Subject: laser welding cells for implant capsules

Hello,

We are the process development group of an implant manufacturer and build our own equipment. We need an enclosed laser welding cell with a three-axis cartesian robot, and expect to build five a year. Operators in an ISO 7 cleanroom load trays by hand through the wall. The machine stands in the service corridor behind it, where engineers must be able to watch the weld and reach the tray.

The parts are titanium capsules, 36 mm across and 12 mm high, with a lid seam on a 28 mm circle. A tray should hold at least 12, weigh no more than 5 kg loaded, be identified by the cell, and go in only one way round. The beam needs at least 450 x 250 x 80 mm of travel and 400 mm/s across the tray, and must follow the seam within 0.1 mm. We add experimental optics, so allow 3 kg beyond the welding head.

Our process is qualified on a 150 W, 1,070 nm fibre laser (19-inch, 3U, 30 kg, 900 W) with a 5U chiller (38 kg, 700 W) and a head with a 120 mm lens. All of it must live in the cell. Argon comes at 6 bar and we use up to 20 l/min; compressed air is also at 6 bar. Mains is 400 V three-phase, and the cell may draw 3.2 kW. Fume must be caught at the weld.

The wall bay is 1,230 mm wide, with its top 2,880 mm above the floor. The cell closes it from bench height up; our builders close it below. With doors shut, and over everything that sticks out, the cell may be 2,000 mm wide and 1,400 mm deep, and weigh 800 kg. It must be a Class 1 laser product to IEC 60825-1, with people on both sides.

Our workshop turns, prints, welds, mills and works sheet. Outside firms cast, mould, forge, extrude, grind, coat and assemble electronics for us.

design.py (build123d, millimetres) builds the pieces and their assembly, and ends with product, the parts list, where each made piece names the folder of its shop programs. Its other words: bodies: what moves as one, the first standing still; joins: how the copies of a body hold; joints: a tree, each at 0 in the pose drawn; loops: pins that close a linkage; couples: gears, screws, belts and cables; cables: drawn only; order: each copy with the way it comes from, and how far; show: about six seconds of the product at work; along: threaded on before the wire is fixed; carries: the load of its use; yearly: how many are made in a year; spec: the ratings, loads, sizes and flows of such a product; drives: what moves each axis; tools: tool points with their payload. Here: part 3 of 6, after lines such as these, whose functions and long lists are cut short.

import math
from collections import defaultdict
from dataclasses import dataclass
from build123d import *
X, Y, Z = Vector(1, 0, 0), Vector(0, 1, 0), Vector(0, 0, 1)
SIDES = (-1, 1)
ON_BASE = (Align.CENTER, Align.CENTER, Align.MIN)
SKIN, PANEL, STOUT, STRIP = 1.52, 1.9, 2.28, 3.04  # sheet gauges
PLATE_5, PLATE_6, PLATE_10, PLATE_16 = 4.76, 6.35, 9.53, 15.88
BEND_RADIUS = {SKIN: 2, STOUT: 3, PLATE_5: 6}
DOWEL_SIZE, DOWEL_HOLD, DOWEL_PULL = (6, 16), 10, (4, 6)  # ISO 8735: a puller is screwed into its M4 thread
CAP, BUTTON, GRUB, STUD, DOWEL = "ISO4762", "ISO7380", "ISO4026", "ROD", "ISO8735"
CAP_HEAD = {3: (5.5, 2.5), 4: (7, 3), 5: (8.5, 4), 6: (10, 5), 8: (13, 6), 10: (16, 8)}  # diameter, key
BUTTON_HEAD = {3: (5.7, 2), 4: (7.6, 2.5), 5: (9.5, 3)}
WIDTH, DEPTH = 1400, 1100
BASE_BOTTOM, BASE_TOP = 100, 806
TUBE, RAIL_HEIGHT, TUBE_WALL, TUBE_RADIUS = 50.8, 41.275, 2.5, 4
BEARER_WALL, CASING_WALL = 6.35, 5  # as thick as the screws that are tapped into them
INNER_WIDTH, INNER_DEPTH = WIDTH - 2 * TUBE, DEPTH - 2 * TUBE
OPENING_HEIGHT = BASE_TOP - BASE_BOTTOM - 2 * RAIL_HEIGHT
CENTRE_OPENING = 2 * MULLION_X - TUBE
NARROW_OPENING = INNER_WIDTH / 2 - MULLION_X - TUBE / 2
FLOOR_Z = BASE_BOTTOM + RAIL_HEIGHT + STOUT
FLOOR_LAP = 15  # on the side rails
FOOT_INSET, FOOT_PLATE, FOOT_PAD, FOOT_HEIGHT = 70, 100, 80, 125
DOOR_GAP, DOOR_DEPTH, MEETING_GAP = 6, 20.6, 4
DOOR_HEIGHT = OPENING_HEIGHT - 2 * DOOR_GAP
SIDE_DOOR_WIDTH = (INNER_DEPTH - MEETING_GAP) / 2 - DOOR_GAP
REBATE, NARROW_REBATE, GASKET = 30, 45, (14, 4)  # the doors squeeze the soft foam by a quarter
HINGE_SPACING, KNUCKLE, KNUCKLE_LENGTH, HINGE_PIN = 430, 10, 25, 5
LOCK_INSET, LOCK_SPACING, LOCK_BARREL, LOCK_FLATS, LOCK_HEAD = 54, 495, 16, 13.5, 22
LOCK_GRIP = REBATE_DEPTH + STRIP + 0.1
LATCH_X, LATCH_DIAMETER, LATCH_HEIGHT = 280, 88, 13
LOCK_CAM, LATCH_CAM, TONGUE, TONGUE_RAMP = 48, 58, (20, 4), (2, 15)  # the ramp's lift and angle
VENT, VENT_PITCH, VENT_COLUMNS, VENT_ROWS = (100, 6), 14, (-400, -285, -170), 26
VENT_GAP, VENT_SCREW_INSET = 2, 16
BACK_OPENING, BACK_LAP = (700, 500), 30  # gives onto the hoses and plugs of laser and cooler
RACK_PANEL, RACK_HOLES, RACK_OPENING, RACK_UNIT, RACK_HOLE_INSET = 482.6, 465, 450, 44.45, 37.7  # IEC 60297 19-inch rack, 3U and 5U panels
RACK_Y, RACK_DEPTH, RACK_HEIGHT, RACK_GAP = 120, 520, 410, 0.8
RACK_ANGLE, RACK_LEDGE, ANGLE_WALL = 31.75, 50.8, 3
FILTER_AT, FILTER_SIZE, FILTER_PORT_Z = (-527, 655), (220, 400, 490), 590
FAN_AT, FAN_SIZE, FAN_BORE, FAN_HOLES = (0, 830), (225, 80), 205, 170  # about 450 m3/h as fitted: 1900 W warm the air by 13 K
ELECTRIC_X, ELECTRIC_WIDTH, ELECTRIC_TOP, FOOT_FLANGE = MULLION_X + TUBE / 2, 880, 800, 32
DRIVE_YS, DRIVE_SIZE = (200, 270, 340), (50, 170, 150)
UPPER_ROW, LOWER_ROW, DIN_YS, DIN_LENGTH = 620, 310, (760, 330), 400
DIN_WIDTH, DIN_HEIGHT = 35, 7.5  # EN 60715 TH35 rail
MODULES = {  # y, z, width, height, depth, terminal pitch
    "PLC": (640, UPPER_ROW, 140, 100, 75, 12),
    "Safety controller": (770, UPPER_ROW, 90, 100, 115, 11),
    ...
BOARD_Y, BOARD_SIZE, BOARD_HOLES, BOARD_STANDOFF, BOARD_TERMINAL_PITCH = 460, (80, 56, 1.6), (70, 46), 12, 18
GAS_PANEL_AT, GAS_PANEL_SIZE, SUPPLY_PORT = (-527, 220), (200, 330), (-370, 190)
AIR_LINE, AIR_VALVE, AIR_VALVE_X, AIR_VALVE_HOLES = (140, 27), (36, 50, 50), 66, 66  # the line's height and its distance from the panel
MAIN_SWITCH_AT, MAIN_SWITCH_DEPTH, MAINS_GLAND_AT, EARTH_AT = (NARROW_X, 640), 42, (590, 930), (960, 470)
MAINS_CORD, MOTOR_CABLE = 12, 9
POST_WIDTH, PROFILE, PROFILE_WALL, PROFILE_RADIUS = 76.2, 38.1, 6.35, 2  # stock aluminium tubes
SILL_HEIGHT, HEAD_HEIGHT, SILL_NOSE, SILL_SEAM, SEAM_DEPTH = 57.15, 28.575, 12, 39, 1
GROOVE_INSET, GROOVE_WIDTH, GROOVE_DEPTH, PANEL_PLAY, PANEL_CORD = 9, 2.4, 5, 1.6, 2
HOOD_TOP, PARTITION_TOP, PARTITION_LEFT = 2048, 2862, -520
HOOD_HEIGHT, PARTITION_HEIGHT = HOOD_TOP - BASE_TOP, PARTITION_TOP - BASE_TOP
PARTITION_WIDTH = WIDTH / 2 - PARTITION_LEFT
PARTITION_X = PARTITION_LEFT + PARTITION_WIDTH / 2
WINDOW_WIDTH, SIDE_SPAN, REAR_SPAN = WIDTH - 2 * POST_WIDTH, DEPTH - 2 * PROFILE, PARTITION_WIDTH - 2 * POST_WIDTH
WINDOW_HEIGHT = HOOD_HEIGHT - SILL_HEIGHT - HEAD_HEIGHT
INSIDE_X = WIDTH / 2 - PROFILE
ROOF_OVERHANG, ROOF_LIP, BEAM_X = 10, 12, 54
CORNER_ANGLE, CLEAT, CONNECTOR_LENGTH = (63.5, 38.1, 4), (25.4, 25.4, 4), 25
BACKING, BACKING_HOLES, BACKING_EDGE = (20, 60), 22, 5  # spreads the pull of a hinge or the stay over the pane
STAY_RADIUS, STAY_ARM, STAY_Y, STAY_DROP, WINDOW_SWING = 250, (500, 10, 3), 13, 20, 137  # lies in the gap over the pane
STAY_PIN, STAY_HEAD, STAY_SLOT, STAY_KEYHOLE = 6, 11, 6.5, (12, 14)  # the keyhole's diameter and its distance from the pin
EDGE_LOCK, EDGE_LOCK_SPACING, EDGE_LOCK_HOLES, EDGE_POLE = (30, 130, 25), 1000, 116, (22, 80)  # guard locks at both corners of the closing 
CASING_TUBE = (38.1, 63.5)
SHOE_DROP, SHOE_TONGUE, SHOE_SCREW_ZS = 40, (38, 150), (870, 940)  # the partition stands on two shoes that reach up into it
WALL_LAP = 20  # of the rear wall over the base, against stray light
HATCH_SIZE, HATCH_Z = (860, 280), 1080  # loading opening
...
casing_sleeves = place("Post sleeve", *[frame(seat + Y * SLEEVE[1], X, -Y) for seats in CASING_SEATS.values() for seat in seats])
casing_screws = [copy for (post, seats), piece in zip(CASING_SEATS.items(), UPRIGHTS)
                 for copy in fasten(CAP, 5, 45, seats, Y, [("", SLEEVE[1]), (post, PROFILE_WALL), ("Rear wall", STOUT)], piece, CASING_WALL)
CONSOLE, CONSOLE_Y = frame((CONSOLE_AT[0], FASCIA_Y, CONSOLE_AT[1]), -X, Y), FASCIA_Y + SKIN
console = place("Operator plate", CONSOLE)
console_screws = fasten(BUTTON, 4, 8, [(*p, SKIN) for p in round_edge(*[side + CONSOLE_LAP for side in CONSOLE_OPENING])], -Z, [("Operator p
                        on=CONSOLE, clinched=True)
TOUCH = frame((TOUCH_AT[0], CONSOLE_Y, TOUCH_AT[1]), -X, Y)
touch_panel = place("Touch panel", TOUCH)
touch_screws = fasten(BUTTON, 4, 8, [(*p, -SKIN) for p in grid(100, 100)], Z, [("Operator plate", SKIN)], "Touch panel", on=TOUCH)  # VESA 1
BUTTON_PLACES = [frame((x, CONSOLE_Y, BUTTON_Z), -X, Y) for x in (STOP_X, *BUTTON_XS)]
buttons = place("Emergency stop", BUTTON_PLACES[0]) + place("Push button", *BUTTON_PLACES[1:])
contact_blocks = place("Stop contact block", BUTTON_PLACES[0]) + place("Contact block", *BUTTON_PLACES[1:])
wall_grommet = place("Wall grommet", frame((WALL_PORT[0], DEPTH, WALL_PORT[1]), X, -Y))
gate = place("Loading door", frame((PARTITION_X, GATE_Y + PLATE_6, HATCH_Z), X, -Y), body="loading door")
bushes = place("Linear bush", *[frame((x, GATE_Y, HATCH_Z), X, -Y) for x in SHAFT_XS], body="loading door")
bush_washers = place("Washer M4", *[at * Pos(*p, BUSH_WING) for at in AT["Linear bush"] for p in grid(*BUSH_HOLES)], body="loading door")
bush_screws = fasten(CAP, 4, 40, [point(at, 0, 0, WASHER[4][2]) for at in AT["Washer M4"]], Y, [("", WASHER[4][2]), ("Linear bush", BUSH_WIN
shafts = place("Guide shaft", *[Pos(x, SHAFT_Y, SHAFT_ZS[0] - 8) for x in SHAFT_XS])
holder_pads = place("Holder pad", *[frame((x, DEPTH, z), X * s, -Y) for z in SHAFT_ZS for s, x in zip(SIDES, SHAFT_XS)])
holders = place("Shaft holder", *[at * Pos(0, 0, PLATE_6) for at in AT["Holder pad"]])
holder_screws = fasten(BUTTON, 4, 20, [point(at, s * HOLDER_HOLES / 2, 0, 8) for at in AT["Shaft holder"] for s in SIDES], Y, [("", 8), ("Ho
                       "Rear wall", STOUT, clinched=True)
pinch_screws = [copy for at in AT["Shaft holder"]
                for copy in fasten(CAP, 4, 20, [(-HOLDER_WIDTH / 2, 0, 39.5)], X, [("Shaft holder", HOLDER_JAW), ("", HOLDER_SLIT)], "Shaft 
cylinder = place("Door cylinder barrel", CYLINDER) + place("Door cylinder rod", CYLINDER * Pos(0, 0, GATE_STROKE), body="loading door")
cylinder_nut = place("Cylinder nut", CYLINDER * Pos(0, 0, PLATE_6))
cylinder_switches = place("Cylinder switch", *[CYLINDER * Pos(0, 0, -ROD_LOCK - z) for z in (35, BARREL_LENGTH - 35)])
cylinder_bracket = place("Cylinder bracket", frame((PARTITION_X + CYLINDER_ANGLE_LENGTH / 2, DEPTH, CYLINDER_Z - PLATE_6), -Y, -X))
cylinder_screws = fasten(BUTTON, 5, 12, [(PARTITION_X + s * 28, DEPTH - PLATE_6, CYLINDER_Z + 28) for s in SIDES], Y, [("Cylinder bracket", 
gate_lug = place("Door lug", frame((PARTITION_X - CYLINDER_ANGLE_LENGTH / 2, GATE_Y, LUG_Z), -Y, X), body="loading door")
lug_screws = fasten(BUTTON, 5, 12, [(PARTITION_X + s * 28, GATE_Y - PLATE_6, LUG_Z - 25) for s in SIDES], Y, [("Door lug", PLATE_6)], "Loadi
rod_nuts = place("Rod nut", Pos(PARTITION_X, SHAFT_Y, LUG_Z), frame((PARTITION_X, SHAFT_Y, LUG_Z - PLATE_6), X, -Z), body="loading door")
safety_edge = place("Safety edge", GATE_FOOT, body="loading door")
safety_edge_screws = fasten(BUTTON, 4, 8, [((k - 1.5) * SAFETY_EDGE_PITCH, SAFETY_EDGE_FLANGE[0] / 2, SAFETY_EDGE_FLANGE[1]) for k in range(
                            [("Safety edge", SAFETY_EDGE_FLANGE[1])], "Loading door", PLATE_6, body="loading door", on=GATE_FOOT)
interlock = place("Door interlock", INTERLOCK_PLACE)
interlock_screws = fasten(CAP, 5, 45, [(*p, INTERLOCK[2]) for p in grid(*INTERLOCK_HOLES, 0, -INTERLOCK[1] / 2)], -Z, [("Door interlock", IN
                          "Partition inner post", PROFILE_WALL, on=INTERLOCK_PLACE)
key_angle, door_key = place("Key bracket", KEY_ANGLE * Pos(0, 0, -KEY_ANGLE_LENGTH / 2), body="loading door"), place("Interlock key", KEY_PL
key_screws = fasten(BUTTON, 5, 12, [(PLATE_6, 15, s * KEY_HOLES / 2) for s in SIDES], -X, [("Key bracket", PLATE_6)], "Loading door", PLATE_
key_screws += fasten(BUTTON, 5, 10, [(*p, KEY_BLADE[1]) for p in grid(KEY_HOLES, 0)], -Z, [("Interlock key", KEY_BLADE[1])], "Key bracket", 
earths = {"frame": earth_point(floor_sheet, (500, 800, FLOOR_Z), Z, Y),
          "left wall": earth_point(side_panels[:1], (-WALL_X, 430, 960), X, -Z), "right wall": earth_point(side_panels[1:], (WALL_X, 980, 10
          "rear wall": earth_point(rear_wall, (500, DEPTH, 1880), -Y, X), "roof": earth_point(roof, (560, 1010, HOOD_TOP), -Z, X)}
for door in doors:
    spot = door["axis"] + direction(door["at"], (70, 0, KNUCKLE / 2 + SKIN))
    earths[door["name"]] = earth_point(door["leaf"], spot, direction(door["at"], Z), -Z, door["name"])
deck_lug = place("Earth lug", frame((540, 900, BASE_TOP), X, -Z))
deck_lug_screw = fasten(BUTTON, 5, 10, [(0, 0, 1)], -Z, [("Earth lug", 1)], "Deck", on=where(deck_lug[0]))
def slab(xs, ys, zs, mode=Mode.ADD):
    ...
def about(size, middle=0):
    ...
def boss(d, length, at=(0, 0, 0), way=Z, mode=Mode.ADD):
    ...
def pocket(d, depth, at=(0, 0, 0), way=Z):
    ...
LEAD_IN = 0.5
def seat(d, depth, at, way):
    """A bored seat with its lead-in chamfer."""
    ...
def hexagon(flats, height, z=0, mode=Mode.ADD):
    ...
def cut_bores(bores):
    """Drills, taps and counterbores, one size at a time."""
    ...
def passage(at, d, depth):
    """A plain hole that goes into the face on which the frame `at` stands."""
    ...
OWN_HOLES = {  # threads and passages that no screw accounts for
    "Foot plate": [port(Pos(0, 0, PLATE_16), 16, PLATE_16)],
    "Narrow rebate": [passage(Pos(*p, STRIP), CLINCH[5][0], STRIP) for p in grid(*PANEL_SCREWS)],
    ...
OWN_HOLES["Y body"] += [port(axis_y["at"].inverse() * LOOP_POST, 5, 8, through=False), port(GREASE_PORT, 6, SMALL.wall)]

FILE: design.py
def holes(piece, shape=None):
    return screw_holes(piece, shape) + OWN_HOLES.get(piece, [])


def drill(builder, piece):
    cut_bores(holes(piece, builder.part))


def setback(thickness):
    return thickness + BEND_RADIUS[thickness]


def flange(a, b, height, thickness):
    """Folds a flange up from the flat's edge a to b; the flat lies to the left of that edge."""
    along, outer = Vector(b) - Vector(a), setback(thickness)
    out = along.normalized().cross(Z)
    with BuildSketch(Plane(a, x_dir=out, z_dir=out.cross(Z))) as section:
        with Locations((0, outer)):
            Circle(outer)
            Circle(outer - thickness, mode=Mode.SUBTRACT)
            Rectangle(outer, outer, align=(Align.MIN, Align.MAX), mode=Mode.INTERSECT)
        with Locations((outer, outer)):
            Rectangle(thickness, height - outer, align=(Align.MAX, Align.MIN))
    extrude(section.sketch, amount=along.length, dir=along.normalized())


def flat(corners, thickness, radius=0):
    """A plate on z = 0 with this outline."""
    with BuildSketch() as sketch:
        Polygon(*corners, align=None)
        if radius:
            fillet(sketch.vertices(), radius)
    extrude(sketch.sketch, amount=thickness, dir=Z)


def rectangle(xs, ys):
    return [(xs[0], ys[0]), (xs[1], ys[0]), (xs[1], ys[1]), (xs[0], ys[1])]


def pan(width, height, depth, thickness):
    """A sheet with all four edges folded up."""
    corners = rectangle(about(width - 2 * setback(thickness)), about(height - 2 * setback(thickness)))
    flat(corners, thickness)
    for a, b in zip(corners, corners[1:] + corners[:1]):
        flange(a, b, depth, thickness)


def groove(face, length, width, depth, radius):
    """A pocket or an opening with round corners under the plane `face`, with its length along that plane's x."""
    with BuildSketch(face) as outline:
        if radius < width / 2:
            RectangleRounded(length, width, radius)
        else:
            SlotOverall(length, width)
    extrude(outline.sketch, amount=-depth, mode=Mode.SUBTRACT)


def vents(spots, rows, thickness):
    with BuildSketch() as slots:
        with Locations(*spots):
            with GridLocations(0, VENT_PITCH, 1, rows):
                SlotOverall(*VENT)
    extrude(slots.sketch, amount=thickness, mode=Mode.SUBTRACT)


def lock_cutouts(places):
    with BuildSketch() as cutouts:
        for at in places:
            with Locations(at):
                Circle(LOCK_BARREL / 2 + 0.15)
                with Locations(*grid(0, LOCK_FLATS + 0.3 + LOCK_BARREL)):
                    Rectangle(LOCK_BARREL, LOCK_BARREL, mode=Mode.SUBTRACT)
    extrude(cutouts.sketch, amount=SKIN, mode=Mode.SUBTRACT)


def turned(profile):
    """Revolves (radius, z) points about the z axis."""
    with BuildSketch(Plane.XZ) as sketch:
        Polygon(*profile, align=None)
    revolve(sketch.sketch, axis=Axis.Z)


# ---------------------------------------------------------------- families of pieces
def tube(piece, width, height, length, wall=TUBE_WALL):
    with BuildPart() as part:
        with BuildSketch():
            RectangleRounded(width, height, tube_radius(wall))
            RectangleRounded(width - 2 * wall, height - 2 * wall, tube_radius(wall) - wall, mode=Mode.SUBTRACT)
        extrude(amount=length)
        drill(part, piece)
    return part.part


def tube_radius(wall):
    return TUBE_RADIUS + wall - TUBE_WALL


def angle(piece, section, length):
    width, height, wall = section
    with BuildPart() as part:
        flat([(0, 0), (width, 0), (width, wall), (wall, wall), (wall, height), (0, height)], length)
        drill(part, piece)
    return part.part


def hood_profile(piece, width, height, length, grooved=False, nosed=False, seamed=False):
    """A stock tube; +x is outside. The panel groove, the rounded nose at +y and the sills' seam are routed into it."""
    with BuildPart() as part:
        with BuildSketch() as section:
            Rectangle(width, height)
            if nosed:
                fillet(section.vertices().sort_by(lambda v: v.X + v.Y)[-1], SILL_NOSE)
            fillet([v for v in section.vertices() if abs(v.X * v.Y) > width * height / 4 - 1], PROFILE_RADIUS)
            Rectangle(width - 2 * PROFILE_WALL, height - 2 * PROFILE_WALL, mode=Mode.SUBTRACT)
            if grooved:
                with Locations((width / 2 - GROOVE_INSET, height / 2)):
                    Rectangle(GROOVE_WIDTH, 2 * GROOVE_DEPTH, mode=Mode.SUBTRACT)
            if seamed:
                with Locations((width / 2, SILL_SEAM - height / 2)):
                    RegularPolygon(SEAM_DEPTH, 4, mode=Mode.SUBTRACT)
        extrude(amount=length)
        drill(part, piece)
    return part.part


def aimed_tube(section, bend, legs):
    (d, wall), (turn, radius) = section, bend
    with BuildPart() as part:
        with BuildLine(Plane.XZ):
            drop = Line((0, 0), (0, -legs[0]))
            arc = JernArc(drop @ 1, drop % 1, radius, turn)
            PolarLine(arc @ 1, legs[1], turn - 90)
        with BuildSketch():
            Circle(d / 2)
            Circle(d / 2 - wall, mode=Mode.SUBTRACT)
        sweep()
    return part.part


def plate(piece, width, height, thickness, radius=0):
    with BuildPart() as part:
        flat(rectangle(about(width), about(height)), thickness, radius)
        drill(part, piece)
    return part.part


def border(piece, width, height, rim, thickness, openings=1):
    with BuildPart() as part:
        with BuildSketch():
            Rectangle(width, height)
            with GridLocations(width / openings, 0, openings, 1):
                RectangleRounded(width / openings - 2 * rim, height - 2 * rim, 4, mode=Mode.SUBTRACT)
        extrude(amount=thickness)
        drill(part, piece)
    return part.part


def gasket(width):
    return border("Gasket", width, OPENING_HEIGHT, *GASKET)


def body_span(unit):
    return X_BODY_SPAN if unit is UNIT_X else (-unit.housing + MOTOR_FLANGE * (unit is UNIT_Y), unit.span + END_BLOCK)


def wall_span(unit):
    return X_BODY_SPAN if unit is UNIT_X else (-COVER_SEAT, unit.span + END_BLOCK)


def rail_grooves(unit):
    """The middles of the two grooves, and their length, width, depth and corner radius."""
    size, (depth, play, radius) = unit.size, RAIL_GROOVE
    return [(*p, size.floor) for p in grid(0, size.track + play, unit.span / 2)], (rail_length(unit) + 2 * radius, size.guide.rail[0] + play, depth, radius)


def unit_body(unit):
    size = unit.size
    with BuildPart() as part:
        slab(body_span(unit), about(size.width), (0, size.floor))
        for s in SIDES:
            slab(wall_span(unit), (s * size.width / 2, s * (size.width / 2 - size.wall)), (size.floor, size.lip[1]))
            slab(wall_span(unit), (s * size.width / 2, s * size.mouth / 2), size.lip)
        middles, sizes = rail_grooves(unit)
        for middle in middles:
            groove(Plane(middle, x_dir=X, z_dir=Z), *sizes)
        drill(part, f"{unit.name} body")
    return part.part


def carriage_levels(size):
    """Heights of the block seat, the screw seat, the back and the ears."""
    block_top = size.rail_seat + size.guide.block[4]
    return block_top, block_top + BLOCK_SCREW - size.guide.holes[2] + 0.5, size.height - CARRIAGE_GAP, size.height + EAR_RISE


def keel_sides(size):
    """The +y side is the edge that two of the guide blocks are set against."""
    return -size.keel[0] / 2, (size.track - size.guide.block[2]) / 2


def unit_carriage(piece, size):
    (under, wing, back, ears), length = carriage_levels(size), about(size.carriage)
    with BuildPart() as part:
        slab(length, about(size.track + size.guide.block[2]), (under, wing))
        slab(length, about(size.track), (under, back))
        slab(length, keel_sides(size), (size.keel[1], under))
        for s in SIDES:
            slab(length, about(EAR_WIDTH, s * size.track / 2), (under, ears))
        seat(size.nut[0] + NUT_PLAY, size.carriage if size is SMALL else size.nut[1], (length[1], 0, size.axis), -X)
        pocket(size.screw + 4, size.carriage, (length[0], 0, size.axis), X)
        drill(part, piece)
    return part.part


def housing_top(unit):
    return max(unit.size.height, unit.size.axis + unit.servo.flange / 2)


def access_holes(unit):
    """For a key to the coupling's two clamp screws."""
    (d, length), top = unit.coupling, housing_top(unit)
    spots = grid(length - COUPLING_HUB, 0, -unit.size.journal - COUPLING_GAP - length / 2, d / 2 - CLAMP_SCREW_INSET)
    return [passage(Pos(*p, top), ACCESS_HOLE, top - unit.size.axis - 6) for p in spots]


def drive_housing(unit):
    size, width, back = unit.size, about(unit.size.housing_width), -unit.housing
    with BuildPart() as part:
        slab((back, -BEARING_NIP), width, (size.floor, size.height))
        if unit is UNIT_Y:  # the motor is taller than the body
            slab((back, -COVER_SEAT - 0.5), width, (size.floor, housing_top(unit)))
            slab((back, back + MOTOR_FLANGE - 0.5), width, about(unit.servo.flange, size.axis))
        seat(size.fixed[1], 2 * size.fixed[2] - BEARING_NIP, (-BEARING_NIP, 0, size.axis), -X)
        pocket(size.fixed[1] - 2 * BEARING_SHOULDER[0], unit.housing, (0, 0, size.axis), -X)
        pocket(unit.chamber, unit.housing - 2 * size.fixed[2] - BEARING_SHOULDER[1], (back, 0, size.axis), X)
        seat(unit.servo.pilot, PILOT_DEPTH, (back, 0, size.axis), X)
        cut_bores(access_holes(unit))
        drill(part, f"{unit.name} drive housing")
    return part.part


def nut_recess(size):
    """Between the buffers, the end block makes room for the ball nut's flange and screws."""
    return about(size.track - BUFFER[0] - 2)


def end_block(piece, size):
    with BuildPart() as part:
        slab((0, END_BLOCK), about(size.width - 2 * size.wall - 1), (size.floor, size.lip[0] - 1))
        slab((0, END_BLOCK), about(size.mouth - 1), (size.floor, size.height))
        slab((0, NUT_RECESS), nut_recess(size), (size.floor, size.height), Mode.SUBTRACT)
        seat(size.floating[1], size.floating[2] + BEARING_FLOAT, (NUT_RECESS, 0, size.axis), X)
        pocket(size.floating[1] - 2 * BEARING_SHOULDER[0], size.floating[2] + JOURNAL_RELIEF, (NUT_RECESS, 0, size.axis), X)
        drill(part, piece)
    return part.part


def bearing_cap(piece, size):
    with BuildPart() as part:
        flat(rectangle(about(size.cap[0]), about(size.cap[0])), PLATE_5, 4)
        pocket(size.fixed[1] - 2 * BEARING_SHOULDER[0], PLATE_5)
        drill(part, piece)
    return part.part


def unit_cover(unit):
    """The strip between the carriage's ears. It is drawn out lengthwise from under the table."""
    with BuildPart() as part:
        flat(rectangle((-COVER_SEAT, unit.span + END_BLOCK), about(unit.size.track - EAR_WIDTH - 2 * EAR_GAP)), STRIP, 2)
        drill(part, f"{unit.name} cover")
    return part.part


def end_cover(piece, cable_hole=0):
    """Lies outer face down, and folds over one end of the X body."""
    inner, outer = X_COVERS[piece]
    corners, height = rectangle((-abs(outer - inner), 0), about(LARGE.width)), LARGE.lip[1] + SKIN
    with BuildPart() as part:
        flat(corners, SKIN)
        flange(corners[1], corners[2], height, SKIN)
        if cable_hole:
            pocket(cable_hole, setback(SKIN), (0, X_CABLE_OFFSET, height - LARGE.axis), X)
        drill(part, piece)
    return part.part


def rail_section(guide, play):
    (width, height, waist) = guide.rail
    w, n = width / 2 + play, waist / 2 + play
    half = [(w, -play), (w, height * 0.45), (n, height * 0.58), (n, height * 0.68), (w, height * 0.8), (w, height + play)]
    with BuildSketch(Plane.YZ) as section:
        Polygon(*half, *[(-y, z) for y, z in reversed(half)], align=None)
    return section.sketch


def guide_rail(unit):
    guide = unit.size.guide
    with BuildPart() as part:
        extrude(rail_section(guide, 0), amount=rail_length(unit) / 2, both=True)
        with Locations(*[(x, 0, guide.rail[1]) for x in rail_holes(unit)]):
            CounterBoreHole(guide.screw[0] / 2 + 0.25, guide.screw[2] / 2, guide.screw[3])
    return part.part


def guide_block(unit):
    guide = unit.size.guide
    length, steel, width, under, top = guide.block
    with BuildPart() as part:
        slab(about(steel), about(width), (under, top))
        slab(about(length), about(width - 1), (under, top - 1))  # end caps with wipers
        extrude(rail_section(guide, 0.15), amount=length, both=True, mode=Mode.SUBTRACT)
        drill(part, f"{unit.name} guide block")
    return part.part


def ball_screw(unit):
    size = unit.size
    with BuildPart() as part:
        boss(size.screw, unit.thread)
        chamfer(part.edges().filter_by(GeomType.CIRCLE), 0.8)
        boss(size.fixed[0], size.journal, way=-Z)
        boss(size.drive_end[0], size.journal + size.drive_end[1], way=-Z)
        boss(size.floating[0] + JOURNAL_GRIP, unit.thread + size.floating[2] + 1)
        ends = part.edges().filter_by(GeomType.CIRCLE).sort_by(Axis.Z)
        chamfer([ends[0], ends[-1]], LEAD_IN)
    return part.part


def ball_nut(unit):
    d, length, rim, thickness, width, height = unit.size.nut
    with BuildPart() as part:
        with BuildSketch():
            Circle(rim / 2)
            Rectangle(width if width < rim else 2 * rim, height if height < rim else 2 * rim, mode=Mode.INTERSECT)
        extrude(amount=thickness)
        boss(d - 0.02, length - thickness, way=-Z)
        chamfer(part.edges().sort_by(Axis.Z)[0], 0.8)
        Hole(unit.size.screw / 2 + 0.2)
        drill(part, f"{unit.name} ball nut")
    return part.part


def inner_ring(bore, outside, width):
    with BuildPart() as part:
        boss(bore + 0.32 * (outside - bore), width)
        Hole(bore / 2)
    return part.part


def outer_ring(bore, outside, width):
    lip, land, rim = (bore + 0.32 * (outside - bore)) / 2 + 0.05, outside / 2 - 2.2, outside / 2
    with BuildPart() as part:  # with its seals, which stand back from the faces
        turned([(lip, 0.4), (land, 0.4), (land, 0), (rim - 0.3, 0), (rim, 0.3), (rim, width - 0.3), (rim - 0.3, width), (land, width), (land, width - 0.4), (lip, width - 0.4)])
    return part.part


def lock_nut(size):
    d, length, _ = size.lock_nut
    with BuildPart() as part:
        boss(size.fixed[0] + 4, 1)
        hexagon(round(d * 0.85), length - 1, 1)
        Hole(size.fixed[0] / 2)
    return part.part


def coupling(unit):
    (d, length), hub = unit.coupling, COUPLING_HUB
    with BuildPart() as part:
        boss(d - 4, length)  # bellows
        for z in (0, length - hub):
            boss(d, hub, (0, 0, z))
            slab((0, d), about(1), (z, z + hub - 1), Mode.SUBTRACT)  # clamping slit
            pocket(4, d, (d / 2 - CLAMP_SCREW_INSET, -3, z + hub / 2), -Y)  # seat of the clamp screw
        pocket(unit.size.drive_end[0], length)
        pocket(unit.servo.shaft[0], length, (0, 0, unit.size.drive_end[1] - 1.5))
    return part.part


def motor_plug(servo):
    """The middle of the motor's connector, and its size."""
    return Vector(0, servo.flange / 2 + 9, 38 - servo.length), 18


def stator(unit):
    servo = unit.servo
    side, cap = servo.flange, 22
    with BuildPart() as part:
        slab(about(side), about(side), (-SERVO_FLANGE, 0))
        fillet(part.edges().filter_by(Axis.Z), 2)
        with BuildSketch(Plane.XY.offset(-SERVO_FLANGE)):  # the corners are fluted for the screws
            Rectangle(side, side)
            with PolarLocations(servo.circle / 2 + 2, 4, 45):
                Circle(servo.screw + 3, mode=Mode.SUBTRACT)
        extrude(amount=cap + SERVO_FLANGE - servo.length)
        boss(side - 6, cap, (0, 0, -servo.length))  # encoder cap
        chamfer(part.edges().sort_by(Axis.Z)[0], 3)
        boss(servo.pilot - 0.02, PILOT_DEPTH - 0.5)
        middle, size = motor_plug(servo)
        with Locations(middle):
            Box(size, size, size + 6)
        pocket(servo.shaft[0] + 0.1, servo.length - 6, (0, 0, PILOT_DEPTH), -Z)
        pocket(0.55 * side + 1, servo.length / 2 + 2, (0, 0, -14), -Z)
        drill(part, f"{unit.name} motor stator")
    return part.part


def rotor(unit):
    servo = unit.servo
    with BuildPart() as part:
        boss(servo.shaft[0], servo.shaft[1] + servo.length - 10, (0, 0, servo.shaft[1]), -Z)
        chamfer(part.edges().sort_by(Axis.Z)[-1], LEAD_IN)
        boss(0.55 * servo.flange, servo.length / 2, (0, 0, -15), -Z)
    return part.part


def link_plates(x, reach, pins):
    """A pair of chain side plates, round about x: inner ones with pins, or outer ones with holes."""
    outer = LINK_WIDTH / 2 - pins * (LINK_PLATE + LINK_PLAY)
    for s in SIDES:
        boss(LINK_HEIGHT, LINK_PLATE, (x, s * outer, 0), Y * -s)
        slab((x, x + reach), (s * outer, s * (outer - LINK_PLATE)), about(LINK_HEIGHT))
        if pins:
            boss(LINK_PIN, LINK_PLATE + LINK_PLAY, (x, s * outer, 0), Y * s)
        else:
            pocket(LINK_PIN + LINK_PLAY, LINK_PLATE, (x, s * outer, 0), Y * -s)


def chain_end(piece, pins):
    with BuildPart() as part:
        link_plates(0, CHAIN_END, pins)
        slab((15, CHAIN_END), about(LINK_WIDTH), (-LINK_HEIGHT / 2, LINK_PLATE - LINK_HEIGHT / 2))
        drill(part, piece)
    return part.part


def knuckle(bore):
    with BuildPart() as part:
        boss(KNUCKLE, KNUCKLE_LENGTH)
        slab((0, KNUCKLE / 2 + 14), about(DOOR_GAP), (0, KNUCKLE_LENGTH))  # weld tab
        Hole(bore / 2)
    return part.part


def lock_barrel():
    """The threaded, flatted barrel that passes through the door."""
    boss(LOCK_BARREL, LOCK_GRIP - 0.2)
    for s in SIDES:
        slab(about(LOCK_BARREL), (s * LOCK_FLATS / 2, s * LOCK_BARREL), (0, LOCK_GRIP), Mode.SUBTRACT)
    Hole(5.05)


def lock_stem(start):
    boss(10, LOCK_GRIP - start, (0, 0, start))
    boss(6, TONGUE[1] + 5, (0, 0, LOCK_GRIP))


def lock_tongue(reach):
    (width, thickness), (lift, slope) = TONGUE, TONGUE_RAMP
    with BuildPart() as part:
        with BuildSketch(Plane.XY.offset(lift)) as blade:
            with Locations(((reach - width / 2) / 2, 0)):
                SlotOverall(reach + width / 2, width)
        extrude(amount=thickness - lift)
        extrude(blade.sketch, amount=-lift, taper=90 - slope)  # ramp that draws the door onto its gasket
        hexagon(10, 5, thickness)
        Hole(3)
    return part.part


def rack_unit(piece, units, grille):
    height = units * RACK_UNIT - RACK_GAP
    with BuildPart() as part:
        slab(about(RACK_OPENING - 6), (0, RACK_DEPTH - 20), (0, height))
        slab(about(RACK_PANEL), (-3, 0), (0, height))
        for s in SIDES:  # handles
            slab(about(10, s * 205), (-38, -3), about(90, height / 2))
            slab(about(10, s * 205), (-28, -3), about(70, height / 2), Mode.SUBTRACT)
        slab((80, 170), (-3, -2), about(45, height / 2), Mode.SUBTRACT)  # display
        with Locations((-65, -3, height / 2)):
            with GridLocations(VENT_PITCH, 0, grille, 1):
                Box(VENT[1], 4, height - 40, mode=Mode.SUBTRACT)
        drill(part, piece)
    return part.part


def din_module(piece):
    width, height, depth, pitch = MODULES[piece][2:]
    with BuildPart() as part:
        slab(about(width), about(height), (4, 0.7 * depth))
        slab(about(width), about(0.55 * height), (0.7 * depth, depth))
        slab(about(width), about(DIN_WIDTH), (DIN_HEIGHT - 1, DIN_HEIGHT), Mode.SUBTRACT)
        slab(about(width), about(DIN_WIDTH - 1.2), (4, DIN_HEIGHT), Mode.SUBTRACT)  # the foot's catches reach behind the rail's lips
        with Locations((0, 0, 0.7 * depth)):  # terminal screws
            with GridLocations(pitch, 0.78 * height, int(width // pitch), 2):
                Cylinder(2.2, 6, mode=Mode.SUBTRACT)
    return part.part


def standoff(piece, d, flats, length):
    with BuildPart() as part:
        hexagon(flats, length)
        boss(d, 6, way=-Z)
        drill(part, piece)
    return part.part


def grommet(hole, length, lip=0):  # the membrane that closes round the cables is left out
    with BuildPart() as part:
        boss(hole + 10, 4)
        fillet(part.edges().sort_by(Axis.Z)[-1], 3)
        boss(hole + 0.6, length, way=-Z)
        if lip:
            turned([(0, -length), (hole / 2 + lip, -length), (hole / 2 - lip, -length - 2 * lip), (0, -length - 2 * lip)])
        Hole(hole / 2 - GROMMET_WALL)
    return part.part


def clip(base, reach, bore):
    with BuildPart() as part:
        slab(about(base), about(base), (0, 3))
        slab(about(6), about(base / 2), (0, reach))
        boss(bore + 5, base / 2, (0, -base / 4, reach), Y)
        pocket(bore, base, (0, -base / 2, reach), Y)
    return part.part


def air_valve(piece):
    """A valve's block with its two mounting lugs."""
    width, height, depth = AIR_VALVE
    with BuildPart() as part:
        flat(rectangle(about(width), about(height)), depth, 3)
        flat(rectangle(about(20), about(AIR_VALVE_HOLES + 14)), 4, 3)
        drill(part, piece)
    return part.part


def button_bezel():
    boss(29.5, 11)
    boss(22, 14, way=-Z)


def nut(d, flats, height):
    with BuildPart() as part:
        hexagon(flats, height)
        corner, bevel = flats / math.sqrt(3) + 0.01, height / 10
        with BuildSketch(Plane.XZ):
            Polygon((d / 2, 0), (flats / 2 - 0.1, 0), (corner, bevel), (corner, height - bevel), (flats / 2 - 0.1, height), (d / 2, height), align=None)
        revolve(axis=Axis.Z, mode=Mode.INTERSECT)
    return part.part


def make_fastener(standard, d, length):
    r, tip = d / 2, min(0.12 * d, 0.6)
    shank = [(0, -length), (r - tip, -length), (r, tip - length)]
    with BuildPart() as part:
        if standard == CAP:
            head, key = CAP_HEAD[d]
            turned([*shank, (r, 0), (head / 2, 0), (head / 2, 0.9 * d), (0.45 * head, d), (0, d)])
            hexagon(key, d, 0.45 * d, Mode.SUBTRACT)
        elif standard == BUTTON:
            (head, key), top = BUTTON_HEAD[d], 0.55 * d
            with BuildSketch(Plane.XZ):
                with BuildLine():
                    Polyline((0.25 * head, top), (0, top), *shank, (r, 0), (head / 2, 0), (head / 2, 0.15 * top))
                    RadiusArc((head / 2, 0.15 * top), (0.25 * head, top), -0.55 * head)
                make_face()
            revolve(axis=Axis.Z)
            hexagon(key, top, 0.4 * top, Mode.SUBTRACT)
        elif standard == DOWEL:
            boss(d, length)
            chamfer(part.edges().filter_by(GeomType.CIRCLE), 0.1 * d)
            pocket(*DOWEL_PULL)
        else:
            turned([*shank, (r, -tip), (r - tip, 0), (0, 0)])
            if standard == GRUB:
                hexagon(r, -r, mode=Mode.SUBTRACT)
    return part.part


# ---------------------------------------------------------------- made pieces: base
def make_base_post():
    return tube("Base post", TUBE, TUBE, BASE_TOP - BASE_BOTTOM)


def make_base_long_tube():
    return tube("Base long tube", TUBE, RAIL_HEIGHT, INNER_WIDTH)


def make_base_cross_tube():
    return tube("Base cross tube", TUBE, RAIL_HEIGHT, INNER_DEPTH)


def make_deck_bearer():
    return tube("Deck bearer", TUBE, RAIL_HEIGHT, INNER_DEPTH, BEARER_WALL)


def make_mullion():
    return tube("Mullion", TUBE, TUBE, OPENING_HEIGHT)


def make_foot_plate():
    return plate("Foot plate", FOOT_PLATE, FOOT_PLATE, PLATE_16, 8)

def make_floor_sheet():
    with BuildPart() as part:
        flat(rectangle(about(INNER_WIDTH + 2 * FLOOR_LAP), about(INNER_DEPTH - 1)), STOUT, 3)
        vents([(540, -300), (540, 0)], 8, STOUT)  # fresh air for the drives
        pocket(FAN_BORE, STOUT, (FAN_AT[0], FAN_AT[1] - DEPTH / 2))
        pocket(20.4, STOUT, (MAINS_GLAND_AT[0], MAINS_GLAND_AT[1] - DEPTH / 2))
        pocket(GROMMET, STOUT, (SUPPLY_PORT[0], SUPPLY_PORT[1] - DEPTH / 2))
        drill(part, "Floor sheet")
    return part.part


def make_back_sheet():
    with BuildPart() as part:
        flat(rectangle(about(INNER_WIDTH), about(OPENING_HEIGHT)), SKIN, 4)
        groove(Plane.XY.offset(SKIN), *BACK_OPENING, SKIN, 20)
        drill(part, "Back sheet")
    return part.part


def make_back_cover():
    return plate("Back cover", *[side + 2 * BACK_LAP for side in BACK_OPENING], SKIN, 6)


def make_vent_sheet():  # comes off for a change of fume filters
    with BuildPart() as part:
        flat(rectangle(about(INNER_DEPTH - 2 * VENT_GAP), about(OPENING_HEIGHT - 2 * VENT_GAP)), SKIN, 4)
        vents([(x, 0) for x in VENT_COLUMNS], VENT_ROWS, SKIN)
        drill(part, "Vent sheet")
    return part.part


def make_vent_rebate():
    return border("Vent rebate", INNER_DEPTH, OPENING_HEIGHT, REBATE, STRIP)


def make_centre_rebate():
    return border("Centre rebate", CENTRE_OPENING, OPENING_HEIGHT, REBATE, STRIP)


def make_narrow_rebate():
    return border("Narrow rebate", NARROW_OPENING, OPENING_HEIGHT, NARROW_REBATE, STRIP)


def make_side_rebate():
    return border("Side rebate", INNER_DEPTH, OPENING_HEIGHT, REBATE, STRIP, openings=2)


def make_centre_door():
    with BuildPart() as part:
        pan(CENTRE_OPENING - 2 * DOOR_GAP, DOOR_HEIGHT, DOOR_DEPTH, SKIN)
        lock_cutouts([Pos(LATCH_X, 0)])
    return part.part


def make_side_door():
    with BuildPart() as part:
        pan(SIDE_DOOR_WIDTH, DOOR_HEIGHT, DOOR_DEPTH, SKIN)
        lock_cutouts(SIDE_LOCKS)
    return part.part


def make_narrow_panel():
    with BuildPart() as part:
        pan(NARROW_OPENING - 2 * DOOR_GAP, DOOR_HEIGHT, DOOR_DEPTH, SKIN)
        drill(part, "Narrow panel")
    return part.part


def make_switch_panel():
    with BuildPart() as part:
        pan(NARROW_OPENING - 2 * DOOR_GAP, DOOR_HEIGHT, DOOR_DEPTH, SKIN)
        pocket(BUTTON_HOLE, SKIN, point(AT["Switch panel"][0].inverse(), SWITCH_PLACE.position))
        drill(part, "Switch panel")
    return part.part


def make_rack_left_upright():
    return angle("Rack left upright", (RACK_ANGLE, RACK_ANGLE, ANGLE_WALL), RACK_HEIGHT)


def make_rack_right_upright():
    return angle("Rack right upright", (RACK_ANGLE, RACK_ANGLE, ANGLE_WALL), RACK_HEIGHT)


def make_rack_rear_upright():
    return angle("Rack rear upright", (RACK_ANGLE, RACK_ANGLE, ANGLE_WALL), RACK_HEIGHT)


def make_rack_ledge():
    return angle("Rack ledge", (RACK_LEDGE, RACK_LEDGE / 2, ANGLE_WALL), LEDGE_LENGTH)


def standing_plate(piece, width, height):
    corners = rectangle(about(width), (setback(STOUT), height))
    with BuildPart() as part:
        flat(corners, STOUT)
        flange(corners[0], corners[1], FOOT_FLANGE, STOUT)
        drill(part, piece)
    return part.part


def make_electrical_plate():
    return standing_plate("Electrical plate", ELECTRIC_WIDTH, ELECTRIC_TOP - FLOOR_Z)


def make_gas_panel():
    return standing_plate("Gas panel", *GAS_PANEL_SIZE)


def make_brake_board():
    with BuildPart() as part:
        Box(*BOARD_SIZE, align=ON_BASE)
        with GridLocations(*BOARD_HOLES, 2, 2):
            Hole(1.6)
    return part.part


# ---------------------------------------------------------------- made pieces: deck, brackets and fixture
DECK_OPENINGS = [(x, y - DEPTH / 2, GROMMET) for x, y in (*PORTS.values(), DUCT_AT)]
DECK_SEATS = [((FIXTURE[0] + x, FIXTURE[1] + y - DEPTH / 2, DECK_THICKNESS), d) for (x, y), d in PILLAR_SEATS]


def make_deck():
    with BuildPart() as part:
        flat(rectangle(about(2 * (INSIDE_X - DECK_GAP)), about(SIDE_SPAN - 2 * DECK_GAP)), DECK_THICKNESS, 5)
        for x, y, d in DECK_OPENINGS:
            pocket(d, DECK_THICKNESS, (x, y))
        for spot, d in DECK_SEATS:
            seat(d, SPIGOT_DEPTH, spot, -Z)
        drill(part, "Deck")
    return part.part


def make_bracket_foot():
    return plate("Bracket foot", *BRACKET_FOOT, BRACKET_PLATE, 6)


def make_bracket_gusset():
    with BuildPart() as part:
        flat([(GUSSET_FOOT[0], 0), (GUSSET_FOOT[1], 0), (GUSSET_HEAD[1], GUSSET_HEIGHT), (GUSSET_HEAD[0], GUSSET_HEIGHT)], PLATE_10)
    return part.part


def make_bracket_web():
    return plate("Bracket web", BRACKET_WIDTH - 2 * PLATE_10, GUSSET_HEIGHT, PLATE_10)


def make_bracket_top():
    return plate("Bracket top", *BRACKET_TOP, BRACKET_PLATE, 6)


def make_saddle():
    return plate("Saddle", *SADDLE, 4)


def make_adjusting_block():
    return plate("Adjusting block", *ADJUSTER, 2)


def make_manifold_mount():
    with BuildPart() as part:
        flat(rectangle(MOUNT_XS, MOUNT_YS), PLATE_6, 30)
        for name in MOUNT_PORTS:
            pocket(GROMMET + 1, PLATE_6, PORTS[name])
        drill(part, "Manifold mount")
    return part.part


def manifold_passages():
    """Each port is drilled on, at its core size, into the gallery that joins the two ends."""
    reach = [MANIFOLD[0] / 2 + 1] * 2 + [MANIFOLD[1] / 2] * 2 + [MANIFOLD[2] - GALLERY_HEIGHT] * 2
    return [Bore(b.at, b.way, b.core, depth) for b, depth in zip(OWN_HOLES["Gas manifold"], reach)]


def make_gas_manifold():
    with BuildPart() as part:
        Box(*MANIFOLD, align=ON_BASE)
        cut_bores(manifold_passages())
        drill(part, "Gas manifold")
    return part.part


def spigot_end(d):
    """The outline (radius, z) of a turned end whose shoulder is at z = 0, from the axis outward."""
    r, length = SPIGOT[0] / 2 - 0.01, SPIGOT[1]
    return [(0, -length), (r - LEAD_IN, -length), (r, LEAD_IN - length), (r, 0), (d / 2 - LEAD_IN, 0), (d / 2, LEAD_IN)]


PILLAR_ENDS = spigot_end(PILLAR[0]), [(r, PILLAR[1] - z) for r, z in spigot_end(PILLAR[0])]
GUIDE_PIN_ENDS = spigot_end(GUIDE_PIN[0]), [(0, GUIDE_PIN[1]), (GUIDE_PIN_CONE[0] / 2, GUIDE_PIN[1]), (GUIDE_PIN[0] / 2, GUIDE_PIN[1] - GUIDE_PIN_CONE[1])]


def turned_piece(piece, lower, upper):
    with BuildPart() as part:
        turned(lower + upper[::-1])
        drill(part, piece)
    return part.part


def make_receiver_pillar():
    return turned_piece("Receiver pillar", *PILLAR_ENDS)


def make_guide_pin():
    return turned_piece("Guide pin", *GUIDE_PIN_ENDS)


def make_tray_receiver():
    with BuildPart() as part:
        flat(rectangle(about(RECEIVER[0]), about(RECEIVER[1])), RECEIVER[2], 8)
        for p in grid(CLAMP_SPACING, 0):
            seat(CLAMP_PILOT[0], CLAMP_PILOT[1] + 0.5, (*p, RECEIVER[2]), -Z)
        for p in GUIDE_SPOTS:
            seat(SPIGOT[0], SPIGOT_DEPTH, (*p, RECEIVER[2]), -Z)
        for p, d in PILLAR_SEATS:
            seat(d, SPIGOT_DEPTH, p, Z)
        drill(part, "Tray receiver")
    return part.part


HAND_SPOTS, GUIDE_HOLE = grid(TRAY[0] + 2 * (TRAY_EAR[0] - HAND_BAR) - HAND_SLOT[0], 0), GUIDE_PIN[0] + 1
SWORD_SEAT = (SWORD_PILOT + 0.4, *STUD_PILOT, STUD_PILOT[0] / 2)


def make_tray():
    round_stud, sword_stud = grid(CLAMP_SPACING, 0)
    with BuildPart() as part:
        with BuildSketch() as outline:
            Rectangle(*TRAY[:2])
            Rectangle(TRAY[0] + 2 * TRAY_EAR[0], TRAY_EAR[1])
            fillet(outline.vertices(), 12)
        extrude(amount=TRAY[2])
        for p in HAND_SPOTS:  # in line with the studs, so the tray is lifted off them level
            groove(Plane((*p, TRAY[2]), x_dir=Y, z_dir=Z), HAND_SLOT[1], HAND_SLOT[0], TRAY[2], HAND_SLOT[0] / 2)
        for p in NEST_SPOTS:
            seat(WORKPIECE[0], NEST_DEPTH, (*p, TRAY[2]), -Z)
        pocket(*TAG)
        for p in GUIDE_SPOTS:
            seat(GUIDE_HOLE, TRAY[2], p, Z)
        seat(*STUD_PILOT, round_stud, Z)
        groove(Plane(sword_stud, x_dir=X, z_dir=-Z), *SWORD_SEAT)
        drill(part, "Tray")
    return part.part

def make_low_cover():
    with BuildPart() as part:
        pan(*COVER_SIZE, STOUT)
        groove(Plane((FIXTURE[0] - COVER_AT[0], COVER_AT[1] - FIXTURE[1], STOUT), x_dir=X, z_dir=Z), RECEIVER[0] + 4, RECEIVER[1] + 4, STOUT, 10)
        pocket(GROMMET, STOUT, point(AT["Low cover"][0].inverse(), HOSE_PASSAGE), -X)  # for the fume hose
        drill(part, "Low cover")
    return part.part


def make_cleat():
    return angle("Cleat", CLEAT, CONNECTOR_LENGTH)


# ---------------------------------------------------------------- made pieces: gantry
def make_x_body():
    return unit_body(UNIT_X)


def make_y_body():
    return unit_body(UNIT_Y)


def make_y_beam():
    return tube("Y beam", *Y_BEAM[:2], Y_BEAM_SPAN[1] - Y_BEAM_SPAN[0], Y_BEAM[2])


def make_z_body():
    return unit_body(UNIT_Z)


def make_x_carriage():
    return unit_carriage("X carriage", LARGE)


def make_slide_carriage():
    return unit_carriage("Slide carriage", SMALL)


def make_x_drive_housing():
    return drive_housing(UNIT_X)


def make_y_drive_housing():
    return drive_housing(UNIT_Y)


def make_z_drive_housing():
    return drive_housing(UNIT_Z)


def make_x_end_block():
    return end_block("X end block", LARGE)


def make_slide_end_block():
    return end_block("Slide end block", SMALL)


def make_x_bearing_cap():
    return bearing_cap("X bearing cap", LARGE)


def make_slide_bearing_cap():
    return bearing_cap("Slide bearing cap", SMALL)


def make_x_cover():
    return unit_cover(UNIT_X)


def make_y_cover():
    return unit_cover(UNIT_Y)


def make_z_cover():
    return unit_cover(UNIT_Z)


def make_x_motor_cover():
    return end_cover("X motor cover", X_CABLE_HOLE)


def make_x_end_cover():
    return end_cover("X end cover")


def make_x_table():
    return plate("X table", LARGE.carriage, LARGE.width, TABLE, 2)


def make_y_table():
    return plate("Y table", SMALL.width, SMALL.carriage, TABLE, 2)


def make_z_upright():
    (left, right), step, top = about(SMALL.width, Z_AXIS_X), Y_TABLE_Z + TABLE - UPRIGHT_ZS[0], UPRIGHT_ZS[1] - UPRIGHT_ZS[0]
    with BuildPart() as part:
        flat([(left, 0), (right, 0), (right, top), (UPRIGHT_LEFT, top), (UPRIGHT_LEFT, step), (left, step)], UPRIGHT_THICKNESS, 5)
        drill(part, "Z upright")
    return part.part


def make_head_plate():
    (left, waist, right), (_, step, top) = HEAD_PLATE_XS, [z - HEAD_PLATE_ZS[0] for z in HEAD_PLATE_ZS]
    with BuildPart() as part:
        flat([(left, 0), (right, 0), (right, top), (waist, top), (waist, step), (left, step)], HEAD_PLATE_THICKNESS, 5)
        drill(part, "Head plate")
    return part.part


def make_hose_arm():
    edge, foot = -setback(PLATE_5), UPRIGHT_ZS[1] - Y_TABLE_Z - TABLE - 2
    with BuildPart() as part:
        flat([(edge, 0), (edge, foot), (-ARM_GUSSET, foot), (10 - ARM_GUSSET, ARM_HEIGHT), (-ARM_REACH, ARM_HEIGHT), (-ARM_REACH, 22), (45 - ARM_REACH, 0)], PLATE_5)
        flange((edge, 0), (edge, foot), ARM_FLANGE, PLATE_5)
        drill(part, "Hose arm")
    return part.part


def make_gas_nozzle():  # soft tube: it is aimed by bending, and gives way in a crash
    return aimed_tube(NOZZLE_TUBE, NOZZLE_BEND, NOZZLE_LEGS)


def make_fume_pickup():
    return aimed_tube(PICKUP_TUBE, PICKUP_BEND, PICKUP_LEGS)


def make_pickup_holder():
    (x, y, _), rim = -PICKUP_OFFSET, PICKUP_TUBE[0] / 2 + 8
    root, (near, far) = HEAD_BLOCK[0] / 2 + setback(STOUT), about(PICKUP_FLANGE[0])
    with BuildPart() as part:
        with BuildSketch() as outline:
            Polygon((root, near), (x - rim, near), (x + rim, y - rim), (x + rim, y + rim), (x - rim, y + rim), (root + 10, far), (root, far), align=None)
            fillet([v for v in outline.vertices() if v.X > root + 1], 8)
        extrude(amount=STOUT)
        flange((root, far), (root, near), PICKUP_FLANGE[1], STOUT)
        pocket(PICKUP_TUBE[0] + 0.1, STOUT, (x, y))
        drill(part, "Pickup holder")
    return part.part


def make_chain_shelf():
    corners = rectangle(SHELF_XS, (setback(STOUT), SHELF_WIDTH))
    with BuildPart() as part:
        flat(corners, STOUT)
        flange(corners[0], corners[1], SHELF_FLANGE, STOUT)
        drill(part, "Chain shelf")
    return part.part


def make_chain_driver():
    corners = rectangle(about(DRIVER_WIDTH), (0, DRIVER_HEIGHT - setback(PLATE_5)))
    with BuildPart() as part:
        flat(corners, PLATE_5)
        flange(corners[2], corners[3], GANTRY_FRONT - CHAIN_Y + LINK_WIDTH / 2, PLATE_5)
        drill(part, "Chain driver")
    return part.part


# ---------------------------------------------------------------- made pieces: hood and partition
def make_hinge_post():
    return hood_profile("Hinge post", POST_WIDTH, PROFILE, HOOD_HEIGHT, grooved=True)


def make_closing_post():
    return hood_profile("Closing post", POST_WIDTH, PROFILE, HOOD_HEIGHT, grooved=True)


def make_rear_post():
    return hood_profile("Rear post", POST_WIDTH, PROFILE, HOOD_HEIGHT, grooved=True)


def make_partition_corner_post():
    return hood_profile("Partition corner post", POST_WIDTH, PROFILE, PARTITION_HEIGHT, grooved=True)


def make_partition_inner_post():
    return hood_profile("Partition inner post", POST_WIDTH, PROFILE, PARTITION_HEIGHT)


def make_front_sill():
    return hood_profile("Front sill", PROFILE, SILL_HEIGHT, WINDOW_WIDTH, nosed=True, seamed=True)


STAY_TRACK = [point(AT["Front header"][0].inverse(), x, STAY_Y, STAY_PIVOT.Z) for x in (STAY_RUN[0] + (STAY_SLOT - STAY_PIN) / 2, STAY_RUN[1] + STAY_KEYHOLE[1])]


def make_front_header():
    stop, keyhole = STAY_TRACK
    with BuildPart() as part:
        add(hood_profile("Front header", PROFILE, HEAD_HEIGHT, WINDOW_WIDTH, nosed=True))
        # The stay's pin runs in this slot, whose end stops the door before its hinges bind
        groove(Plane((stop + keyhole) / 2, x_dir=Z, z_dir=Y), (keyhole - stop).length + STAY_SLOT, STAY_SLOT, PROFILE_WALL, STAY_SLOT / 2)
        pocket(STAY_KEYHOLE[0], PROFILE_WALL, keyhole, -Y)
    return part.part


def make_side_sill():
    return hood_profile("Side sill", PROFILE, SILL_HEIGHT, SIDE_SPAN, grooved=True, seamed=True)


def make_left_sill():
    return hood_profile("Left sill", PROFILE, SILL_HEIGHT, SIDE_SPAN, grooved=True, seamed=True)


def make_side_header():
    return hood_profile("Side header", PROFILE, HEAD_HEIGHT, SIDE_SPAN, grooved=True)


def make_rear_sill():
    return hood_profile("Rear sill", PROFILE, SILL_HEIGHT, REAR_SPAN)


def make_rear_header():
    return hood_profile("Rear header", PROFILE, HEAD_HEIGHT, REAR_SPAN)


def make_partition_header():
    return hood_profile("Partition header", PROFILE, HEAD_HEIGHT, REAR_SPAN)


def make_roof_beam():
    return hood_profile("Roof beam", PROFILE, HEAD_HEIGHT, SIDE_SPAN)


def make_corner_angle():
    return angle("Corner angle", CORNER_ANGLE, CONNECTOR_LENGTH)


def make_side_panel():
    return plate("Side panel", *SIDE_PANEL, PANEL, 2)


def make_stop_strip():
    return plate("Stop strip", POST_WIDTH, WINDOW_HEIGHT, STRIP, 2)


def make_closing_strip():
    with BuildPart() as part:
        flat(rectangle(about(POST_WIDTH), about(WINDOW_HEIGHT)), STRIP, 2)
        for at in AT["Edge lock"]:
            groove(Plane(point(AT["Closing strip"][0].inverse(), at.position), x_dir=Y, z_dir=Z), EDGE_POLE[1] + 1, EDGE_POLE[0] + 1, STRIP, 2)
        drill(part, "Closing strip")
    return part.part


def make_pane_backing():
    with BuildPart() as part:
        flat(rectangle((-BACKING_EDGE, BACKING[0] - BACKING_EDGE), about(BACKING[1])), STRIP, 3)
        drill(part, "Pane backing")
    return part.part


def make_roof():
    """Lies outer face down, so its x is the cell's -x. The rear edge is notched round the partition posts."""
    # The notches' seams are closed with a bead of black silicone, which isn't drawn
    side, front = WIDTH / 2 + ROOF_OVERHANG - setback(SKIN), setback(SKIN) - ROOF_OVERHANG
    short, long = DEPTH - PROFILE - 0.5, DEPTH - 0.5
    corner, (near, far) = 0.5 - WINDOW_WIDTH / 2, about(POST_WIDTH + 1, -PARTITION_LEFT - POST_WIDTH / 2)
    edge = [(-side, short), (-side, front), (side, front), (side, CASING_Y)]
    with BuildPart() as part:
        flat([*edge, (far + STOUT, CASING_Y), (far, long), (far, short), (near, short), (near, long), (corner, long), (corner, short)], SKIN)
        for a, b in zip(edge, edge[1:]):
            flange(a, b, ROOF_LIP, SKIN)
        drill(part, "Roof")
    return part.part


def hatch(thickness):
    with BuildSketch() as opening:
        with Locations((HATCH_Z, PARTITION_X)):
            RectangleRounded(HATCH_SIZE[1], HATCH_SIZE[0], 12)
    extrude(opening.sketch, amount=thickness, mode=Mode.SUBTRACT)


def make_rear_wall():
    (left, right), bottom = about(WIDTH), BASE_TOP - WALL_LAP
    with BuildPart() as part:
        flat([(bottom, left), (HOOD_TOP, left), (HOOD_TOP, PARTITION_LEFT), (PARTITION_TOP, PARTITION_LEFT), (PARTITION_TOP, right), (bottom, right)], STOUT, 2)
        hatch(STOUT)
        for x in CASING_XS:  # round the partition's shoes and their welds
            slab((bottom, BASE_TOP + 1), about(PLATE_16 + 8, x), (0, STOUT), Mode.SUBTRACT)
        pocket(GROMMET, STOUT, WALL_PORT[::-1])
        drill(part, "Rear wall")
    return part.part


def make_upper_panel():
    return plate("Upper panel", PARTITION_WIDTH, PARTITION_TOP - ROOF_Z - 1, PANEL, 2)


def make_partition_upright():
    return tube("Partition upright", *CASING_TUBE, PARTITION_HEIGHT, CASING_WALL)


def make_partition_left_upright():
    return tube("Partition left upright", *CASING_TUBE, PARTITION_HEIGHT, CASING_WALL)


def make_partition_shoe():
    ledge, back, (width, height) = CASING_Y + CASING_TUBE[1] - DEPTH, SHOE_BACK - DEPTH, SHOE_TONGUE
    with BuildPart() as part:
        flat([(0, -SHOE_DROP), (ledge / 2, -SHOE_DROP), (ledge, -SHOE_DROP / 4), (ledge, 0), (back, 0), (back, height), (back - width, height), (back - width, 0), (0, 0)], PLATE_16)
        chamfer(part.edges().filter_by(Axis.Z).group_by(Axis.Y)[-1], 5)
        drill(part, "Partition shoe")
    return part.part


def make_hatch_rail():
    return tube("Hatch rail", *CASING_TUBE, CASING_SPAN, CASING_WALL)


def make_hatch_jamb():
    return tube("Hatch jamb", *CASING_TUBE, HATCH_SIZE[1])


def make_partition_cross_tube():
    return tube("Partition cross tube", *CASING_TUBE, CASING_SPAN)


def make_partition_cap():
    return plate("Partition cap", PARTITION_WIDTH, CAP_DEPTH, SKIN, 3)


def make_fascia():
    with BuildPart() as part:
        flat(rectangle((BASE_TOP + 8, PARTITION_TOP - 8), about(PARTITION_WIDTH - 16, PARTITION_X)), SKIN, 3)
        hatch(SKIN)
        groove(Plane((*CONSOLE_AT[::-1], SKIN), x_dir=Y, z_dir=Z), *CONSOLE_OPENING, SKIN, 12)
        drill(part, "Fascia")
    return part.part


def make_operator_plate():
    with BuildPart() as part:
        flat(rectangle(*[about(side + 2 * CONSOLE_LAP) for side in CONSOLE_OPENING]), SKIN, 6)
        pocket(30, SKIN, point(CONSOLE.inverse(), TOUCH.position), -Z)
        for at in BUTTON_PLACES:
            pocket(BUTTON_HOLE, SKIN, point(CONSOLE.inverse(), at.position), -Z)
        drill(part, "Operator plate")
    return part.part


def make_loading_door():
    return plate("Loading door", *GATE_SIZE, PLATE_6, 5)


def make_holder_pad():
    return plate("Holder pad", *HOLDER_PAD, PLATE_6, 3)


def make_key_bracket():
    return angle("Key bracket", CYLINDER_ANGLE, KEY_ANGLE_LENGTH)


def make_cylinder_bracket():
    return angle("Cylinder bracket", CYLINDER_ANGLE, CYLINDER_ANGLE_LENGTH)


def make_door_lug():
    return angle("Door lug", LUG_ANGLE, CYLINDER_ANGLE_LENGTH)


# ---------------------------------------------------------------- bought pieces
def make_levelling_foot():
    with BuildPart() as part:
        turned([(0, 0), (FOOT_PAD / 2, 0), (FOOT_PAD / 2, 8), (FOOT_PAD / 2 - 5, 13), (15, 21), (11, 26), (8, 26), (8, FOOT_HEIGHT - 1), (7, FOOT_HEIGHT), (0, FOOT_HEIGHT)])
        hexagon(24, 10, 26)
    return part.part


def make_hinge_pin():
    with BuildPart() as part:
        boss(HINGE_PIN, 2 * KNUCKLE_LENGTH + 0.2, (0, 0, -KNUCKLE_LENGTH))
        boss(KNUCKLE - 2, 2, (0, 0, KNUCKLE_LENGTH + 0.2))
    return part.part


def make_lock_housing():
    with BuildPart() as part:
        boss(LOCK_HEAD, 4, way=-Z)
        chamfer(part.edges().sort_by(Axis.Z)[0], 2)
        lock_barrel()
    return part.part


def make_lock_spindle():
    with BuildPart() as part:
        lock_stem(-4.1)
        boss(13, 1.5, (0, 0, -4.1), -Z)
        slab(about(7), about(2.3), (-6, 8), Mode.SUBTRACT)  # keyway
    return part.part


def make_latch_housing():
    rim = LATCH_DIAMETER / 2
    with BuildPart() as part:
        turned([(0, 0), (0, -3), (rim - 7, -3), (rim - 7, -LATCH_HEIGHT), (rim - 5, -LATCH_HEIGHT), (rim, -3), (rim, 0)])
        lock_barrel()
    return part.part


def make_latch_spindle():
    dial = LATCH_DIAMETER - 15
    with BuildPart() as part:
        boss(dial, LATCH_HEIGHT + 1, (0, 0, -3.1), -Z)
        for s in SIDES:  # leaves the grip bar
            slab(about(dial), (s * 4, s * dial), (-2 * LATCH_HEIGHT, 4 - LATCH_HEIGHT), Mode.SUBTRACT)
        lock_stem(-3.1)
    return part.part


def make_fume_filter():
    width, depth, height = FILTER_SIZE
    with BuildPart() as part:
        flat(rectangle(about(width), about(depth)), height, 8)
        slab(about(width - 20), about(depth + 64), (0, 3))
        boss(FUME_HOSE, 8, (width / 2, 0, FILTER_PORT_Z - FLOOR_Z), X)
        slab((-width / 2, 2 - width / 2), about(depth - 60), (60, height - 90), Mode.SUBTRACT)  # filter hatch
        drill(part, "Fume filter")
    return part.part


def make_cabinet_fan():
    (side, height), hub = FAN_SIZE, 92
    with BuildPart() as part:
        flat(rectangle(about(side), about(side)), height, 30)
        pocket(FAN_BORE, height)
        boss(hub, height)
        with BuildSketch(Plane.XY, Plane.XY.offset(height - 2)):  # finger guards
            for radius in range(95, hub // 2, -8):
                Circle(radius + 1)
                Circle(radius - 1, mode=Mode.SUBTRACT)
            Rectangle(side, 4)
        extrude(amount=2)
        drill(part, "Cabinet fan")
    return part.part


def make_main_switch_knob():
    with BuildPart() as part:
        flat(rectangle(about(64), about(64)), 6, 5)
        boss(44, 18)
        slab(about(12), about(52), (6, 34))
        pocket(7, 12, (-6, 18, 26), X)  # takes a padlock
        boss(22, 14, way=-Z)
    return part.part


def switch_block(width, height, depth):
    with BuildPart() as part:
        slab(about(width), about(height), (-depth, -SKIN))
        pocket(22, 16, way=-Z)
    return part.part


def make_mains_gland():
    with BuildPart() as part:
        hexagon(24, 5)
        boss(22, 24)
        fillet(part.edges().sort_by(Axis.Z)[-1], 4)
        boss(20, 9, way=-Z)
        Hole(MAINS_CORD / 2)
    return part.part


def make_servo_drive():
    width, height, depth = DRIVE_SIZE
    with BuildPart() as part:
        Box(width, height, depth, align=ON_BASE)
        slab(about(width), about(height + 40), (0, 3))
        with Locations((0, 0, 22)):  # cooling channels
            with GridLocations(9, 0, 5, 1):
                Box(5, height, 30, mode=Mode.SUBTRACT)
        with Locations((0, 0, depth)):  # sockets
            with GridLocations(0, 36, 1, 4):
                Box(16, 22, 12, mode=Mode.SUBTRACT)
        drill(part, "Servo drive")
    return part.part


def make_din_rail():
    with BuildPart() as part:
        slab(about(DIN_LENGTH), about(27), (0, DIN_HEIGHT))
        slab(about(DIN_LENGTH), about(DIN_WIDTH), (DIN_HEIGHT - 1, DIN_HEIGHT))
        slab(about(DIN_LENGTH), about(25), (1, DIN_HEIGHT), Mode.SUBTRACT)
        drill(part, "DIN rail")
    return part.part


def make_earth_lug():
    with BuildPart() as part:
        boss(10, 1)
        slab(about(5), (0, 12), (0, 1))
        boss(6, 12, (0, 9, 3.2), Y)
        drill(part, "Earth lug")
    return part.part


def make_valve_terminal():
    with BuildPart() as part:
        slab(about(140), about(40), (0, 4))
        slab(about(104), about(80), (0, 30))
        with Locations((0, 0, 30)):
            with GridLocations(20, 0, 5, 1):
                Box(18, 70, 28, align=ON_BASE)
        drill(part, "Valve terminal")
    return part.part
